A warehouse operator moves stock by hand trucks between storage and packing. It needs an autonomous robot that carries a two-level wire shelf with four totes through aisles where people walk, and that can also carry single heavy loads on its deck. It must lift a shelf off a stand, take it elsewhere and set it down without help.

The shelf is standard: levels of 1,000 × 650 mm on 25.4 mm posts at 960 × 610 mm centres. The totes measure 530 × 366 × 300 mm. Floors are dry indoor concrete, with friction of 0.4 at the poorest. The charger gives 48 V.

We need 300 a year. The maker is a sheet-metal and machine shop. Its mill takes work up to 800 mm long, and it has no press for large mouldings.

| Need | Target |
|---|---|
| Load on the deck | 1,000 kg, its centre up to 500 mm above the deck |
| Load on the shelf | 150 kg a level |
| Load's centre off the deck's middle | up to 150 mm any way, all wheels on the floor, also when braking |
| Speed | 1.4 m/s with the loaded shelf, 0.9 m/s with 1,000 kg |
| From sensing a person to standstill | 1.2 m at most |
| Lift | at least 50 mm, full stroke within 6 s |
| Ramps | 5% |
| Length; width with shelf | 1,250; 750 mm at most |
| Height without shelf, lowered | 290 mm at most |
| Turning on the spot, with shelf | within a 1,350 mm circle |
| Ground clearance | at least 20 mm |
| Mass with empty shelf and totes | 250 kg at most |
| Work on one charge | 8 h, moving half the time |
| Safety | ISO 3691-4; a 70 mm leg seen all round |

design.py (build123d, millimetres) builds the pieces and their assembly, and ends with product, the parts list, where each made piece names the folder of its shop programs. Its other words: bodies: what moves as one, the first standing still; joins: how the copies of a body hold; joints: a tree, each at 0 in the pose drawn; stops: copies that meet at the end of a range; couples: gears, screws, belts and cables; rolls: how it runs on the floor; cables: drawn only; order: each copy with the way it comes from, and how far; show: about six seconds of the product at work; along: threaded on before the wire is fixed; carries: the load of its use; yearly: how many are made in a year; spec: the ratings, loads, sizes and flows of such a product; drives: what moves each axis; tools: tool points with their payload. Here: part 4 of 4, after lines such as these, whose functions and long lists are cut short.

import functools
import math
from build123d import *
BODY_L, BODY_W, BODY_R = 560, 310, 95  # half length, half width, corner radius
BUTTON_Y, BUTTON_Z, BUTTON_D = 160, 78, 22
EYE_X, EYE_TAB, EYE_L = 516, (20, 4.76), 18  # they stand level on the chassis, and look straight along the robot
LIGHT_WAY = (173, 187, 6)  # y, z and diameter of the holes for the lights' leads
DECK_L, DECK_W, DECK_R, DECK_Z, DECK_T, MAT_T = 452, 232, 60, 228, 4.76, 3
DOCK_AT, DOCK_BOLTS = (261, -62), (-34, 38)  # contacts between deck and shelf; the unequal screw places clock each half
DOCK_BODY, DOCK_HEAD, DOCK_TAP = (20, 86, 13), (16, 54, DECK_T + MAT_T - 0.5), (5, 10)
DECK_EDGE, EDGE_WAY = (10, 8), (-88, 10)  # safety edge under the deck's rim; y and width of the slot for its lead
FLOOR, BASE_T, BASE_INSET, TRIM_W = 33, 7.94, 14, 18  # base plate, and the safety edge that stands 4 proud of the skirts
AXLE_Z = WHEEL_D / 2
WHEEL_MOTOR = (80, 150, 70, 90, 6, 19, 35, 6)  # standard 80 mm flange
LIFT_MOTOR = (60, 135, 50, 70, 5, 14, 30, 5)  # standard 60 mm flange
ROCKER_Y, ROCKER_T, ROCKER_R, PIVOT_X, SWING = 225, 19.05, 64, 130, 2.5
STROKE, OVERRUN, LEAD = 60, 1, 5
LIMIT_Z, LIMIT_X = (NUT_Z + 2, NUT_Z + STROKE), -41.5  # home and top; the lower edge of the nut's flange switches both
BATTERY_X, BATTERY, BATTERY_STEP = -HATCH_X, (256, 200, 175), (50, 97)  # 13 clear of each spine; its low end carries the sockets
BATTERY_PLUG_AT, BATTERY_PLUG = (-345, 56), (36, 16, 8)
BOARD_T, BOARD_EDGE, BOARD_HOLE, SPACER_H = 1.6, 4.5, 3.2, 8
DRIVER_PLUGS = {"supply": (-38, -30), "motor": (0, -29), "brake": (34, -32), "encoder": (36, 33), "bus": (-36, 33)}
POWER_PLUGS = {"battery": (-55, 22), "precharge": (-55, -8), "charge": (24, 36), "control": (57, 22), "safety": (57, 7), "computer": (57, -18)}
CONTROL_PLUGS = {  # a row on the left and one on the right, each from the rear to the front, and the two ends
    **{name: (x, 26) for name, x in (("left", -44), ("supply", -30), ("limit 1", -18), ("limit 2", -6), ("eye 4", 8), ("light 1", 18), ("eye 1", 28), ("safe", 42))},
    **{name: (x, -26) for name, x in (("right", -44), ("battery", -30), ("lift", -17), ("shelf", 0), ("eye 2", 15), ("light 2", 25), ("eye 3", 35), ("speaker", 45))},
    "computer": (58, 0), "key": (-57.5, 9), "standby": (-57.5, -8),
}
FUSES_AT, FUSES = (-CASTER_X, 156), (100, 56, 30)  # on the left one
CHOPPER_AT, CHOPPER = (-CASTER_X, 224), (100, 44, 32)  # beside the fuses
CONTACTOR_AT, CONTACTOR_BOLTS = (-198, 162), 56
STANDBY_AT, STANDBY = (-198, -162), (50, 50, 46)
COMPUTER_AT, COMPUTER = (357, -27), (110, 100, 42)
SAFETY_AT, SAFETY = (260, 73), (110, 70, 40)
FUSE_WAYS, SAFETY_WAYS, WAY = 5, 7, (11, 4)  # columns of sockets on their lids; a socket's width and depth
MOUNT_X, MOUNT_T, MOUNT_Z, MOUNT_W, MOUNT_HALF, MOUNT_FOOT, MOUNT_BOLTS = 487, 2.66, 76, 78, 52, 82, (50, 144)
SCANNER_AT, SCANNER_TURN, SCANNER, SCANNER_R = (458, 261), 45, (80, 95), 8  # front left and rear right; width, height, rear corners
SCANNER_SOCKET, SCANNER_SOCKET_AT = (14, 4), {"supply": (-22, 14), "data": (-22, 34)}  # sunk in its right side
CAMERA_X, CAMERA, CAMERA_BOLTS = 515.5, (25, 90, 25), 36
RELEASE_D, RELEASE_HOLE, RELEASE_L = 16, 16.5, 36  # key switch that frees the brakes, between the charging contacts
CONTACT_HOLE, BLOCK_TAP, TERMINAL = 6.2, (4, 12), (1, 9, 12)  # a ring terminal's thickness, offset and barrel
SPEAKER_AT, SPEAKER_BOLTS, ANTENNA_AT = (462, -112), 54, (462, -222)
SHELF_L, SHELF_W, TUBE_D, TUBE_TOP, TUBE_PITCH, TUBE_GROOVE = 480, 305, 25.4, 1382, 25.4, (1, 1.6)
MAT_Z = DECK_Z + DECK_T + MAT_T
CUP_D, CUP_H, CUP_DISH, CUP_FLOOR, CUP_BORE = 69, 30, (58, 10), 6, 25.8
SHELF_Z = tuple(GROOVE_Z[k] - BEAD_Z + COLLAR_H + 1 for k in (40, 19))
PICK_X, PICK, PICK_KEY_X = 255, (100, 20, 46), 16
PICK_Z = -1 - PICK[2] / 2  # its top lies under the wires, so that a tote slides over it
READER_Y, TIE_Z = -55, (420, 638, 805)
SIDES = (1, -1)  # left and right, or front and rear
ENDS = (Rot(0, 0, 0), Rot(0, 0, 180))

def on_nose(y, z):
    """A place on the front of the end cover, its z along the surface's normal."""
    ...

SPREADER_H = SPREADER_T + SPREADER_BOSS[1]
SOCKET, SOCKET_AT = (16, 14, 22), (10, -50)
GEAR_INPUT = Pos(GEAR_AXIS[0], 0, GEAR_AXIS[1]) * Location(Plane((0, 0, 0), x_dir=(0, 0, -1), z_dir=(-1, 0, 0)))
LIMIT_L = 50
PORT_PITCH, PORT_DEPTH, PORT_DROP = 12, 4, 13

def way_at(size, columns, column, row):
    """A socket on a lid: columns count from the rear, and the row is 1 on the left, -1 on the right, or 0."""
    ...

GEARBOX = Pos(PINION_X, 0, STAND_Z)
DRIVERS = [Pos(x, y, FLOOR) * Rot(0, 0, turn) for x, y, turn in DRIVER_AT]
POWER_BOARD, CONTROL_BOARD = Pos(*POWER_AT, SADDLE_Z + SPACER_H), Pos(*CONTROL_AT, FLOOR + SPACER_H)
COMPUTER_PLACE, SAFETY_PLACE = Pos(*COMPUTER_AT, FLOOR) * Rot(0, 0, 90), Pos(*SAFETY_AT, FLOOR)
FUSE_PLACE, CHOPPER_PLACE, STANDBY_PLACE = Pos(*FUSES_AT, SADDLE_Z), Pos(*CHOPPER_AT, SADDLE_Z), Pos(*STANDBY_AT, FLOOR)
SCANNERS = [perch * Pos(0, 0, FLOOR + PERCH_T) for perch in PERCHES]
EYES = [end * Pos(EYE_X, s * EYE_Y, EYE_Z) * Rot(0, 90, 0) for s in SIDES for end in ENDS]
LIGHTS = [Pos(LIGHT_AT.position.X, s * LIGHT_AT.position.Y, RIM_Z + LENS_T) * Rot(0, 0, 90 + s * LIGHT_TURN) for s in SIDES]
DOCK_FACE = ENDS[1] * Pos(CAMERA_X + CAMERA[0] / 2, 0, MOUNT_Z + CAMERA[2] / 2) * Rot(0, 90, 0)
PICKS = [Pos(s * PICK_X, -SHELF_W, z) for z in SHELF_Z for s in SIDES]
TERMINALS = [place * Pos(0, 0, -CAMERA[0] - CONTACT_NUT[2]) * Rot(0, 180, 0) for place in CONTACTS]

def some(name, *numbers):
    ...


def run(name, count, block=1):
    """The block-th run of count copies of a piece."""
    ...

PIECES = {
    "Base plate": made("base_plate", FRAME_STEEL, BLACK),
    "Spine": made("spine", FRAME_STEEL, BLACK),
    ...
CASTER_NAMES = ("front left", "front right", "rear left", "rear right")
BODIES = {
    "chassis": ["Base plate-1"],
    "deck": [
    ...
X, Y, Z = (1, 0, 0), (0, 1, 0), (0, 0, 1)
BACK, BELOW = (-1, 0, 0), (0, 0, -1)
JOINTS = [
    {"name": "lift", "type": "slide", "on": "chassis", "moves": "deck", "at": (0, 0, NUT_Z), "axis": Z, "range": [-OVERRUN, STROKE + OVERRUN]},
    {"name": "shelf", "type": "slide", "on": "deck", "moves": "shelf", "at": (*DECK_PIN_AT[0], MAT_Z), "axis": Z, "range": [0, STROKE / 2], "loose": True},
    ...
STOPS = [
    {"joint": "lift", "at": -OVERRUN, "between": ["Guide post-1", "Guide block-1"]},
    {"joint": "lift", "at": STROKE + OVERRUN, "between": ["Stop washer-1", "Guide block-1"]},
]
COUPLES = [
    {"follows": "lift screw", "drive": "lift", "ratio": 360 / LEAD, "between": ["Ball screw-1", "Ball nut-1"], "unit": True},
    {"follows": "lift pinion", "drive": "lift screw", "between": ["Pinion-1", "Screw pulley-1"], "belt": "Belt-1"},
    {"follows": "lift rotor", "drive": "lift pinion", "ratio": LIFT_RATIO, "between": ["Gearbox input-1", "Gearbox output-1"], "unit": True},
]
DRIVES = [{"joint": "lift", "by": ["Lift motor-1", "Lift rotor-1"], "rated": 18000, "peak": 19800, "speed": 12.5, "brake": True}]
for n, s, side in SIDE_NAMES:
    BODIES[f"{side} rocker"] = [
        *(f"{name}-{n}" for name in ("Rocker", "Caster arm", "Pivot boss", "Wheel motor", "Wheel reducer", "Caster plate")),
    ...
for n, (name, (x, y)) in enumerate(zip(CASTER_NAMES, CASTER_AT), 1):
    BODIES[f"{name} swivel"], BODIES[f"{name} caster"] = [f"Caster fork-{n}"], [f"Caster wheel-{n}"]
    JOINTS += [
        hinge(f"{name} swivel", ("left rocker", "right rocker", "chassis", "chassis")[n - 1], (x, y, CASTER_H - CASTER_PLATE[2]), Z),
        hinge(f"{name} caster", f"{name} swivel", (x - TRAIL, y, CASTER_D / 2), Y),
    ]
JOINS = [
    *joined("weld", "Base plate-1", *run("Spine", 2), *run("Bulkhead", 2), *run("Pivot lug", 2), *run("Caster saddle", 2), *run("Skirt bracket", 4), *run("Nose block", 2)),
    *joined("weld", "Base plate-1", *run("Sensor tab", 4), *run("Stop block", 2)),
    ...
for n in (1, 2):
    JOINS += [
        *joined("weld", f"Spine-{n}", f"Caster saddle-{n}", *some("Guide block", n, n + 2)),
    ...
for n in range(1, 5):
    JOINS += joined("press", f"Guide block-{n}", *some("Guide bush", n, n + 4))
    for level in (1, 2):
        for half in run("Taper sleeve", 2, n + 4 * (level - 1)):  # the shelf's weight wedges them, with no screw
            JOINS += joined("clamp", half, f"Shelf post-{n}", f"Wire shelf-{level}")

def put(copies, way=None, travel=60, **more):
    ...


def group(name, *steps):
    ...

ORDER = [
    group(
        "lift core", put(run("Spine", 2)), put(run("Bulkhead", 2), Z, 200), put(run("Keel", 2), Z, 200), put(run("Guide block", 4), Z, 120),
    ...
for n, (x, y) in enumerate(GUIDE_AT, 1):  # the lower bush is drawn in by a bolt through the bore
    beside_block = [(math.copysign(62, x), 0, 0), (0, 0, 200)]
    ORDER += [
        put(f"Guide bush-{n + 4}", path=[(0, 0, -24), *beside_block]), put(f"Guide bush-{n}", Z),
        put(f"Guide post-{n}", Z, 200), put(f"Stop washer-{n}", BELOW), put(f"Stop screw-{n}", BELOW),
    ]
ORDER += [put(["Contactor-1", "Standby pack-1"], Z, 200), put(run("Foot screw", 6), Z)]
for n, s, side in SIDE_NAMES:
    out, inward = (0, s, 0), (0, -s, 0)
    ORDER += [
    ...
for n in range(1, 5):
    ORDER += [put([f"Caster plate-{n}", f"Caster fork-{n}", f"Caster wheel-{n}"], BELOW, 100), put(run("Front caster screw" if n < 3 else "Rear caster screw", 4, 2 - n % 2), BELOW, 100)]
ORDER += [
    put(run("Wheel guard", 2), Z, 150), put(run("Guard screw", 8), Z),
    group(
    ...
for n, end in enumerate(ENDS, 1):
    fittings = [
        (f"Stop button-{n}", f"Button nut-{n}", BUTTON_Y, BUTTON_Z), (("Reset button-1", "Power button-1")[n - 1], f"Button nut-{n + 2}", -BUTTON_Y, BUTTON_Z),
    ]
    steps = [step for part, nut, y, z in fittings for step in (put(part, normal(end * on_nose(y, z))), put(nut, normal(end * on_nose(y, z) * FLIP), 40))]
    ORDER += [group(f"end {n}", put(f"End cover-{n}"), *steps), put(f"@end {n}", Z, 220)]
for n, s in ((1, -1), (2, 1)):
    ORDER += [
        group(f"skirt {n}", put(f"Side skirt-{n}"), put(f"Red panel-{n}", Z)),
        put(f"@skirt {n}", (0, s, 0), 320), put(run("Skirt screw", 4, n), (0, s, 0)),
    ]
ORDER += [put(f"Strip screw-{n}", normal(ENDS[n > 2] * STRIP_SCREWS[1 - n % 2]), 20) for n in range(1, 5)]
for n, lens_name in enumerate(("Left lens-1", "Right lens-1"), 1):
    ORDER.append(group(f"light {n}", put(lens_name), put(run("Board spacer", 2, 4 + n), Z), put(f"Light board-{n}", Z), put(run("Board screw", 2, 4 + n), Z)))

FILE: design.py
ORDER += [
    group("top", put("Top cover-1"), put(["@light 1", "@light 2"], BELOW)),
    put("@top", Z, 100), put(run("Cover washer", 8), Z), put(run("Cover screw", 8), Z),
    group(
        "deck", put("Deck-1"), put("Deck mat-1", Z), put("Deck edge-1", BELOW), put("Deck contact-1", BELOW), put(some("Deck screw", 9, 10), Z),
        put(run("Deck pin", 2), Z), put(run("Deck pin screw", 2), BELOW),
    ),
    put("@deck", Z), put(run("Deck screw", 8), Z),
    group(
        "yokes", put("Yoke tongue-1"), put(run("Shelf yoke", 2), Z), put(run("Yoke foot", 4), BELOW), put("Shelf contact-1", BELOW), put(run("Contact screw", 2), Z),
        put(run("Post cup", 4), Z), put(run("Shelf post", 4), Z), put(run("Cup screw", 4), BELOW),
    ),
    put("@yokes", Z),
    *(
        step for level in (1, 2) for step in (
            put(run("Taper sleeve", 8, level)[::2], (0, -1, 0), 30), put(run("Taper sleeve", 8, level)[1::2], Y, 30), put(f"Wire shelf-{level}", Z, TUBE_TOP + 80 - SHELF_Z[level - 1]),
        )
    ),
    *(put([f"Pick light-{n}", f"Pick key-{n}"], (0, -1, 0)) for n in range(1, 5)),
    put("Code reader-1", BELOW), put(run("Cable tie", 3), in_place="tied"),
    *(put(load, path=[(0, 0, 15), (0, -700, 0)]) for load in ("Open tub-1", *([f"Tote-{n}", f"Tote lid-{n}"] for n in (1, 2, 3)))),
]


# ================================================================ harness
def spot(frame, x, y, z=0.0):
    return tuple((frame * Pos(x, y, z)).position)


def power(name, pin=0.0):
    """A socket of the power board, or one of its two pins."""
    x, y = POWER_PLUGS[name]
    return spot(POWER_BOARD, x, y + pin, BOARD_T)


def driver(n, name):
    return spot(DRIVERS[n - 1], *DRIVER_PLUGS[name], SPREADER_H + BOARD_T)

def control(name):
    return spot(CONTROL_BOARD, *CONTROL_PLUGS[name], BOARD_T)


def computer(port, row=0):
    return spot(COMPUTER_PLACE, COMPUTER[0] / 2 - PORT_DEPTH, port * PORT_PITCH, COMPUTER[2] - PORT_DROP + 3.5 * row)


def safety(column, row):
    return spot(SAFETY_PLACE, *way_at(SAFETY, SAFETY_WAYS, column, row))


def fuses(column, row):
    return spot(FUSE_PLACE, *way_at(FUSES, FUSE_WAYS, column, row))


def on_lid(place, size):
    return spot(place, *way_at(size, 1, 0, 0))


def wheel_socket(n, end, along=0):
    """On the rear face of a wheel motor's power socket (end = -1), or the front face of its encoder's."""
    return (end * (SOCKET_AT[0] + SOCKET[0] / 2), SIDES[n - 1] * (ROCKER_Y + SOCKET_AT[1] + along), AXLE_Z + (WHEEL_MOTOR[0] + SOCKET[1]) / 2)


def encoder(n):
    """On the outer end of a wheel motor's encoder socket."""
    return (SOCKET_AT[0], *wheel_socket(n, 1, SOCKET[2] / 2)[1:])


def lift_socket(row, end):
    """On the rear (end = -1) or front of the lift motor's upper (row = 1) or lower socket."""
    return spot(GEARBOX * GEAR_INPUT, -row * SOCKET_AT[0], (LIFT_MOTOR[0] + SOCKET[1]) / 2, SOCKET_AT[1] - end * SOCKET[2] / 2)


def battery(side, pin):
    return (BATTERY_PLUG_AT[0] + pin * BATTERY_PLUG[0] / 4, side * BATTERY_PLUG_AT[1], FLOOR + BATTERY_STEP[1] + BATTERY_PLUG[2])


def contactor(side):
    """On top of one of its studs, or between them at the plug of coil and mirror contact."""
    return (CONTACTOR_AT[0], CONTACTOR_AT[1] + side * 10, FLOOR + (44 if side else 36))


def terminal(n):
    return spot(TERMINALS[n - 1], TERMINAL[1], 0, TERMINAL[2])


def scanner(n, name, out=0):
    """In a scanner's socket, or this far out of it."""
    x, z = SCANNER_SOCKET_AT[name]
    return spot(SCANNERS[n - 1], x, SCANNER_SOCKET[1] - SCANNER[0] / 2 - out, z)


def eye(n, out=0):
    return spot(EYES[n - 1], 0, 0, -EYE_L - out)


def bumper(n):
    return spot(ENDS[n - 1], BODY_L - BASE_INSET - 1, 100, FLOOR - 0.3)


def behind_nose(n, y, z, depth):
    return spot(ENDS[n - 1] * on_nose(y, z), 0, 0, -depth)


def pick(n, end, z=0):
    return spot(PICKS[n - 1], end * PICK[0] / 2, -10, PICK_Z + z)


def lead(d, colour, *corners, on="chassis", moving=0, moves=None):
    """A cable through these corners, bent at over three diameters; its last few corners go with a moving body."""
    points = [Vector(p) for p in corners]
    ways = [(b - a).normalized() for a, b in zip(points, points[1:])]
    bodies = [on] * (len(points) - moving) + [moves] * moving
    through = [(bodies[0], points[0], ways[0])]
    for body, point, before, after in zip(bodies[1:], points[1:], ways, ways[1:]):
        reach = 3.2 * d * math.tan(math.radians(before.get_angle(after)) / 2)
        for place, way in ((point - before * reach, before), (point + after * reach, after)):
            if (place - through[-1][1]).dot(way) > d / 2:
                through.append((body, place, way))
    if (points[-1] - through[-1][1]).dot(ways[-1]) < d / 2:
        through.pop()
    through.append((bodies[-1], points[-1], ways[-1]))
    return {"d": d, "finish": f"{colour} rubber", "through": [[body, [round(v, 1) for v in place], [round(v, 3) for v in way]] for body, place, way in through]}


# Rails
#   48 V, 100 A: battery, switched on by the power button, by 10 mm2 leads to the fuse block: 100 A fuse, contactor, then 40 A for each
#     wheel's driver, 15 A for the lift's, 40 A for the chopper and 3 A for the precharge lead.
#     The wheels take 40 A together, and 80 A for three seconds; the lift waits meanwhile.
#     Braking gives back 0.7 kJ at 1.2 kW at most. What a full or cold battery refuses, the chopper burns, from 57 V on.
#   48 V, 20 A, ahead of the contactor: power board. It takes the 10 A charge from the rear contacts through an ideal diode,
#     and precharges the drivers through 22 ohm.
#   24 V, 5 A: converter on the power board. It feeds the safety controller, the control board and the drivers' logic, and stays on in every stop.
#   Safe 24 V, 2 A: output of the safety controller, through the control board to the drivers. It feeds the brakes and enables the bridges.
#   Shelf 24 V, 0.6 A: electronic fuse on the control board. It is off until a shelf closes the pilot pad to ground.
#   12 V, 5 A: second converter, for the computer.  5 V and 3.3 V are made on the control board and on each driver.
#   Standby 24 V, 1 A: a pack of its own. It or the main 24 V reaches the key switch at the rear only through the safety controller's
#     standstill relay and both stop buttons. While the key is held, its two contacts close plus and minus of the wheel brakes' coils.
# Loads
#   Wheel motors (20 A, 40 A peak) and lift motor (10 A, limited to 8.5): bridge of driver 1, 2 and 3, orange leads of 4 and 1.5 mm2.
#   Their brakes (24 V, 0.5 A): brake output of the same driver, black lead. Their encoders: its serial input, green lead.
#   The wheel encoders' safe tracks: safety controller, green leads. It switches the scanners' fields by speed and direction, and watches each ramp.
#   Two stop buttons, the reset button, three safety edges, both scanners' supply and stop outputs: safety controller, yellow leads.
#   Contactor coil and mirror contact, precharge relay: safety controller. The contactor closes on a charged bus, and only if it had opened.
#   Scanners' data, safety controller, depth camera, two antennas: computer, by Ethernet, USB and coaxial leads.
#   Limit switches, key switch, docking sensors, corner lights, speaker: control board, a lead each. The safety controller reads the first two as well.
#   Computer, drivers and battery management: one CAN line with a resistor at each end, out and back in each violet lead from the control board.
#   Pick lights and code reader: the shelf's 24 V and a serial line from the control board, through the contacts in deck and yoke. There is no fan.
# Speeds, which the safety controller picks by the lift's home switch and the way of travel; the fields reach 1.4 m ahead, for response and stop
#   Deck at home, with the loaded wire shelf at most: 1.57 m/s, braked at 1.4 m/s2 in 0.9 m.
#   Deck raised, with up to 1,000 kg, and on ramps: 1 m/s, braked at 0.6 m/s2 in 0.83 m.
#   In reverse: 0.3 m/s, braked at 0.25 m/s2 in 0.18 m.
#   Where a field is muted, at the dock or under a rack: 0.05 m/s, which ends within the 4 that a safety edge gives.
# Stops
#   A scanner drops the ramp line: the wheels brake as above and hold, and the lift stops. Brakes and contactor stay as they are.
#   A button or an edge does the same; at a stand, after 1.8 s, or as soon as a wheel leaves its ramp, safe 24 V and contactor drop.
#   The standstill relay opens as soon as a drive is enabled or a wheel passes 0.3 m/s; a stop button takes the key's supply away, also on a dead robot.
# Each lead ends in a keyed plug and is tied to the chassis every 150; plugs and ties aren't drawn
# The two leads to the deck hang in loops above the computer, which open as it rises.
EDGE_Y, TIE_Y = -SHELF_W - 10, TUBE_D / 2 + 3 - SHELF_W
LOW, HIGH = (z + PICK_Z for z in SHELF_Z)
CABLES = [
    # 48 V: battery, fuses, contactor, drivers, chopper and charging contacts
    lead(7, "red", battery(1, 1), (-336, 56, 164), (-376, 96, 164), (-328, 144, 164), fuses(2, -1)),
    lead(7, "black", battery(1, -1), (-352, 56, 164), (-380, 84, 164), (-380, 112, 164), (-348, 144, 164), fuses(1, -1)),
    lead(7, "red", fuses(4, -1), (-292, 144, 156), (-264, 116, 156), (-236, 116, 156), (-200, 152, 156), contactor(-1)),
    lead(7, "red", fuses(4, 1), (-292, 168, 152), (-248, 124, 152), (-200, 172, 152), contactor(1)),
    lead(8, "orange", fuses(3, 1), (-312, 172, 152), (-160, 172, 152), (-160, 236, 88), (-128, 268, 88), driver(1, "supply")),
    lead(8, "orange", fuses(0, -1), (-368, 144, 176), (-332, 108, 176), (-308, 108, 152), (-92, 108, 152), (-92, -108, 152), (-236, -108, 152), (-236, -160, 152), (-208, -188, 152), (-208, -264, 72), driver(2, "supply")),
    lead(6, "orange", fuses(3, -1), (-312, 144, 168), (-276, 108, 168), (-92, 108, 168), (-92, 108, 128), (-92, 60, 128), (212, 60, 128), (212, 28, 96), (212, -100, 96), driver(3, "supply")),
    lead(6, "orange", fuses(2, 1), (-328, 168, 156), (-388, 168, 156), (-388, 192, 132), (-388, 224, 132), (-364, 224, 156), (-328, 224, 156), on_lid(CHOPPER_PLACE, CHOPPER)),
    lead(6, "orange", fuses(0, 1), (-368, 168, 144), (-368, 152, 160), (-384, 136, 160), (-384, 108, 160), (-384, 92, 144), (-400, 76, 144), (-400, -76, 144), (-384, -92, 144), (-384, -108, 160), (-384, -152, 160), power("battery")),
    lead(4, "orange", fuses(1, 1), (-348, 168, 140), (-348, 152, 156), (-384, 116, 156), (-384, 96, 136), (-404, 76, 136), (-404, -92, 136), (-384, -92, 156), (-384, -104, 168), (-384, -184, 168), power("precharge")),
    lead(4, "red", terminal(2), (-448, 36, 84), (-448, -108, 84), (-400, -108, 84), (-332, -108, 152), (-304, -136, 152), power("charge", 2.5)),
    lead(4, "black", terminal(1), (-468, -32, 92), (-392, -108, 92), (-392, -108, 152), (-340, -108, 152), (-304, -144, 152), power("charge", -2.5)),
    # Motors: phases, brake, encoder and its safe track
    lead(8, "orange", driver(1, "motor"), (-168, 264, 80), (-136, 232, 80), (-100, 232, 80), (-56, 232, 124), (-56, 179, 122), wheel_socket(1, -1, 4), moving=2, moves="left rocker"),
    lead(3, "black", driver(1, "brake"), (-200, 268, 84), (-200, 228, 124), (-64, 228, 124), (-66, 168, 122), wheel_socket(1, -1, -7), moving=2, moves="left rocker"),
    lead(5, "green", driver(1, "encoder"), (-204, 204, 132), (-180, 228, 132), (-60, 228, 132), (-40, 208, 132), (10, 208, 124), encoder(1), moving=2, moves="left rocker"),
    lead(4, "green", safety(0, 1), (220, 88, 108), (220, 184, 108), (220, 228, 152), (64, 228, 152), (64, 200, 124), (62, 175, 122), wheel_socket(1, 1), moving=2, moves="left rocker"),
    lead(8, "orange", driver(2, "motor"), (-168, -264, 80), (-136, -232, 80), (-100, -232, 80), (-56, -232, 124), (-56, -179, 122), wheel_socket(2, -1, 4), moving=2, moves="right rocker"),
    lead(3, "black", driver(2, "brake"), (-134, -268, 76), (-134, -244, 100), (-98, -244, 136), (-66, -224, 136), (-66, -168, 122), wheel_socket(2, -1, -7), moving=2, moves="right rocker"),
    lead(5, "green", driver(2, "encoder"), (-132, -204, 84), (-108, -228, 84), (-60, -228, 132), (-40, -208, 132), (10, -208, 124), encoder(2), moving=2, moves="right rocker"),
    lead(4, "green", safety(0, -1), (220, 56, 108), (220, -184, 108), (220, -228, 152), (64, -228, 152), (64, -200, 124), (62, -175, 122), wheel_socket(2, 1), moving=2, moves="right rocker"),
    lead(7, "orange", driver(3, "motor"), (248, -96, 68), (208, -96, 108), (208, -36, 168), lift_socket(-1, -1)),
    lead(3, "black", driver(3, "brake"), (284, -100, 104), (284, -36, 168), lift_socket(-1, 1)),
    lead(5, "green", driver(3, "encoder"), (288, -36, 188), lift_socket(1, 1)),
    # 24 V, 12 V, power button and brake release
    lead(4, "grey", power("computer"), (-272, -196, 156), (-272, -108, 156), (-244, -108, 128), (-96, -108, 128), (-96, -76, 128), (196, -76, 128), (320, 48, 128), (320, 48, 60), computer(3)),
    lead(4, "grey", power("safety"), (-272, -168, 140), (-256, -168, 156), (-256, -108, 156), (-240, -108, 140), (-96, -108, 140), (-96, 56, 140), (232, 56, 140), safety(1, -1)),
    lead(4, "grey", power("control"), (-272, -156, 128), (-240, -156, 160), (-240, -108, 160), (-108, -108, 160), (-108, -64, 160), (-76, -64, 128), (176, -64, 128), (176, -4, 68), (208, 28, 68), control("supply")),
    lead(3, "grey", battery(-1, -1), (-352, -56, 156), (-380, -56, 156), (-380, 60, 40), (-468, 148, 40), behind_nose(2, -BUTTON_Y, BUTTON_Z, 28)),
    lead(3, "grey", control("key"), (184, 12, 132), (184, -60, 132), (-96, -60, 132), (-96, -104, 88), (-480, -104, 88), (-480, 0, 88), spot(DOCK_FACE, 0, 0, -RELEASE_L)),
    lead(3, "grey", control("standby"), (188, -8, 132), (188, -68, 132), (-100, -68, 132), (-100, -104, 168), (-200, -104, 168), (-200, -160, 168), on_lid(STANDBY_PLACE, STANDBY)),
    # Stop circuit
    lead(4, "yellow", safety(6, 1), (304, 92, 84), (456, 92, 84), (472, 92, 68), (472, 216, 68), scanner(1, "supply")),
    lead(4, "yellow", safety(2, -1), (244, 56, 140), (96, -92, 140), (-92, -92, 140), (-92, -108, 124), (-92, -108, 68), (-472, -108, 68), (-472, -216, 68), scanner(2, "supply")),
    lead(4, "yellow", safety(5, 1), (292, 88, 96), (464, 88, 96), (464, 132, 52), (484, 152, 52), behind_nose(1, BUTTON_Y, BUTTON_Z, 32)),
    lead(4, "yellow", safety(2, 1), (248, 88, 136), (228, 68, 136), (-92, 68, 136), (-92, -28, 40), (-92, -108, 40), (-428, -108, 40), (-468, -148, 40), behind_nose(2, BUTTON_Y, BUTTON_Z, 32)),
    lead(4, "yellow", safety(5, -1), (288, 56, 84), (288, 32, 84), (452, -132, 84), (452, -156, 60), (496, -156, 60), behind_nose(1, -BUTTON_Y, BUTTON_Z, 28)),
    lead(3, "yellow", safety(4, 1), (276, 92, 92), (432, 92, 92), (440, 100, 92), (500, 100, 92), (544, 100, 48), bumper(1)),
    lead(3, "yellow", safety(3, 1), (260, 92, 76), (252, 92, 84), (252, 92, 128), (-80, 92, 128), (-92, 104, 128), (-168, 104, 52), (-544, 104, 52), (-544, -100, 52), bumper(2)),
    lead(4, "yellow", safety(3, -1), (260, 56, 88), (282, 29, 88), control("safe")),
    lead(4, "yellow", safety(1, 1), (232, 88, 144), (-108, 88, 144), (-108, 108, 124), (-128, 108, 104), (-216, 108, 104), (-216, 144, 104), (-200, 160, 104), contactor(0)),
    lead(3, "yellow", safety(4, -1), (276, 56, 92), (384, -52, 92), (384, -68, 108), (384, -88, 110), (316, -88, 110), (316, -88, 190), (382, -88, 190), (382, EDGE_WAY[0], DECK_Z - 4.5), (DECK_L - DECK_EDGE[0] - 4, EDGE_WAY[0], DECK_Z - 4.5), moving=4, moves="deck"),
    # CAN, to the drivers with the 24 V and the stop lines
    lead(5, "violet", control("left"), (200, 24, 116), (220, 44, 116), (220, 184, 116), (220, 228, 160), (-132, 228, 160), (-132, 204, 136), driver(1, "bus")),
    lead(5, "violet", control("right"), (196, -24, 68), (196, -84, 68), (196, -84, 132), (-92, -84, 132), (-92, -108, 108), (-224, -108, 108), (-224, -184, 108), (-204, -204, 108), driver(2, "bus")),
    lead(5, "violet", control("lift"), (224, -24, 60), (224, -4, 80), (256, -4, 80), (256, -36, 80), (216, -36, 80), driver(3, "bus")),
    lead(4, "violet", control("battery"), (208, -24, 76), (172, -24, 112), (172, -56, 144), (-104, -56, 144), (-104, -104, 144), (-320, -104, 144), (-336, -104, 160), (-336, -56, 160), battery(-1, 1)),
    lead(4, "violet", control("computer"), (296, 4, 96), (296, 44, 96), (332, 44, 60), computer(2)),
    # Ethernet, USB and antennas
    lead(5, "blue", computer(-3), (392, 48, 60), (420, 48, 88), (476, 48, 88), (476, 212, 88), scanner(1, "data")),
    lead(5, "blue", computer(0), (356, 40, 60), (280, 40, 136), (184, -56, 136), (-60, -56, 136), (-108, -104, 136), (-384, -104, 136), (-432, -104, 88), (-432, -160, 88), (-480, -208, 88), scanner(2, "data")),
    lead(5, "blue", computer(1), (344, 56, 60), (344, 56, 100), (304, 56, 100), safety(6, -1)),
    lead(4, "black", computer(-2), (380, 40, 60), (408, 40, 88), (484, -36, 88), (CAMERA_X - CAMERA[0] / 2, -36, MOUNT_Z + 12)),
    lead(3, "black", computer(-1, -1), (368, 36, 60), (388, 36, 80), (472, 36, 80), (472, -244, 80), (436, -244, 44), (436, -220, 44), (ANTENNA_AT[0] - 12, ANTENNA_AT[1], FLOOR + 9)),
    lead(3, "black", computer(-1, 1), (368, 64, 64), (292, 64, 140), (-100, 64, 140), (-100, 108, 96), (-428, 108, 96), (-428, 160, 44), (-428, 224, 44), (12 - ANTENNA_AT[0], -ANTENNA_AT[1], FLOOR + 9)),
    # Limit switches, docking sensors, lights and speaker
    lead(3, "black", control("limit 1"), (228, 24, 132), (196, 56, 132), (-104, 56, 132), (-104, 20, 132), (-104, 0, 112), (LIMIT_X - LIMIT_L, 0, LIMIT_Z[0])),
    lead(3, "black", control("limit 2"), (240, 24, 136), (208, 56, 136), (-104, 56, 136), (-104, 32, 136), (-104, 0, 168), (LIMIT_X - LIMIT_L, 0, LIMIT_Z[1])),
    lead(3, "black", control("eye 1"), (268, 28, 76), (268, 72, 76), (468, 72, 76), (484, 72, 60), (484, 192, 60), eye(1)),
    lead(3, "black", control("eye 2"), (256, -24, 64), (256, -92, 132), (-104, -92, 132), (-104, -92, 76), (-104, -108, 60), (-484, -108, 60), (-484, -192, 60), eye(2)),
    lead(3, "black", control("eye 3"), (276, -24, 88), (344, -24, 88), (484, -164, 88), (484, -192, 60), eye(3)),
    lead(3, "black", control("eye 4"), (248, 28, 72), (248, 84, 128), (-92, 84, 128), (-92, 84, 60), (-92, 108, 60), (-432, 108, 60), (-432, 192, 60), eye(4)),
    lead(4, "white", control("light 1"), (260, 24, 96), (260, 108, 96), (352, 108, 96), (408, 108, 152), (408, 168, 152), (408, 170, LIGHT_WAY[1]), spot(LIGHTS[0], 0, 5, SPACER_H - 1)),
    lead(4, "white", control("light 2"), (264, -24, 72), (264, -84, 72), (264, -108, 96), (352, -108, 96), (408, -108, 152), (408, -168, 152), (408, -170, LIGHT_WAY[1]), spot(LIGHTS[1], 0, 5, SPACER_H - 1)),
    lead(3, "white", control("speaker"), (284, -24, 80), (340, -24, 80), (428, -112, 80), (428, -112, 48), (SPEAKER_AT[0] - 21, SPEAKER_AT[1], FLOOR + 16)),
    # The shelf
    lead(4, "black", control("shelf"), (240, -24, 92), (278, -62, 92), (306, -62, 120), (372, -62, 120), (372, -62, 196), (*DOCK_AT, 196), (*DOCK_AT, DECK_Z - DOCK_BODY[2]), moving=3, moves="deck"),
    lead(5, "black", (DOCK_AT[0] + DOCK_BODY[0] / 2, DOCK_AT[1], 248), (296, DOCK_AT[1], 248), (296, DOCK_AT[1], 282), (350, -116, 282), (350, EDGE_Y, 282), (350, EDGE_Y, LOW), pick(1, 1), on="shelf"),
    lead(5, "black", pick(1, -1), pick(2, 1), on="shelf"),
    lead(
        5, "black", pick(2, -1, 12), (-430, EDGE_Y, LOW + 12), (-444, EDGE_Y, 372), (-462, TIE_Y, 388), (-SHELF_L, TIE_Y, 402),
        (-SHELF_L, TIE_Y, 826), (-462, TIE_Y, 836), (-440, EDGE_Y, 843), (-410, EDGE_Y, HIGH), pick(4, -1), on="shelf",
    ),
    lead(5, "black", pick(4, 1), pick(3, -1), on="shelf"),
    lead(4, "black", pick(3, 1), (420, EDGE_Y, HIGH), (440, EDGE_Y, 843), (SHELF_L + 4, -270, 843), (SHELF_L + 4, READER_Y - 14, 843), on="shelf"),
]

PAYLOAD, SHELF_LOAD = 1000, 150
product = {
    "name": "Shelf-carrying mobile robot with lifting deck",
    "yearly": 300,
    "pieces": PIECES,
    "bodies": BODIES,
    "joins": JOINS,
    "joints": JOINTS,
    "stops": STOPS,
    "couples": COUPLES,
    "drives": DRIVES,
    "tools": [{"on": "Deck-1", "at": (0, 0, MAT_Z), "payload_kg": PAYLOAD}],
    "rolls": {"along": X, "wheels": [["left wheel", "Tyre-1"], ["right wheel", "Tyre-2"], *([f"{name} caster", f"Caster wheel-{n}"] for n, name in enumerate(CASTER_NAMES, 1))]},
    "cables": CABLES,
    "order": ORDER,
    "show": [
        {"light": True, "seconds": 0.3},
        {"move": {"roll": 500}, "seconds": 1.2},
        {"move": {"lift": STROKE}, "seconds": 1.8},
        {"move": {"roll": 430, **{f"{name} swivel": 180 for name in CASTER_NAMES}}, "seconds": 0.5},
        {"move": {"roll": -300}, "seconds": 1.5},
        {"move": {"lift": 0}, "seconds": 1.8},
    ],
    "carries": [{"on": ["Deck mat-1"], "newtons": PAYLOAD * 9.81}, *({"on": [shelf], "newtons": SHELF_LOAD * 9.81} for shelf in run("Wire shelf", 2))],
    "spec": {"size": [2 * (BODY_L - BASE_INSET + TRIM_W), 2 * SHELF_W + CUP_D, TUBE_TOP], "grams": 205000, "volts": 48, "ip": 20, "run_hours": 8},
}
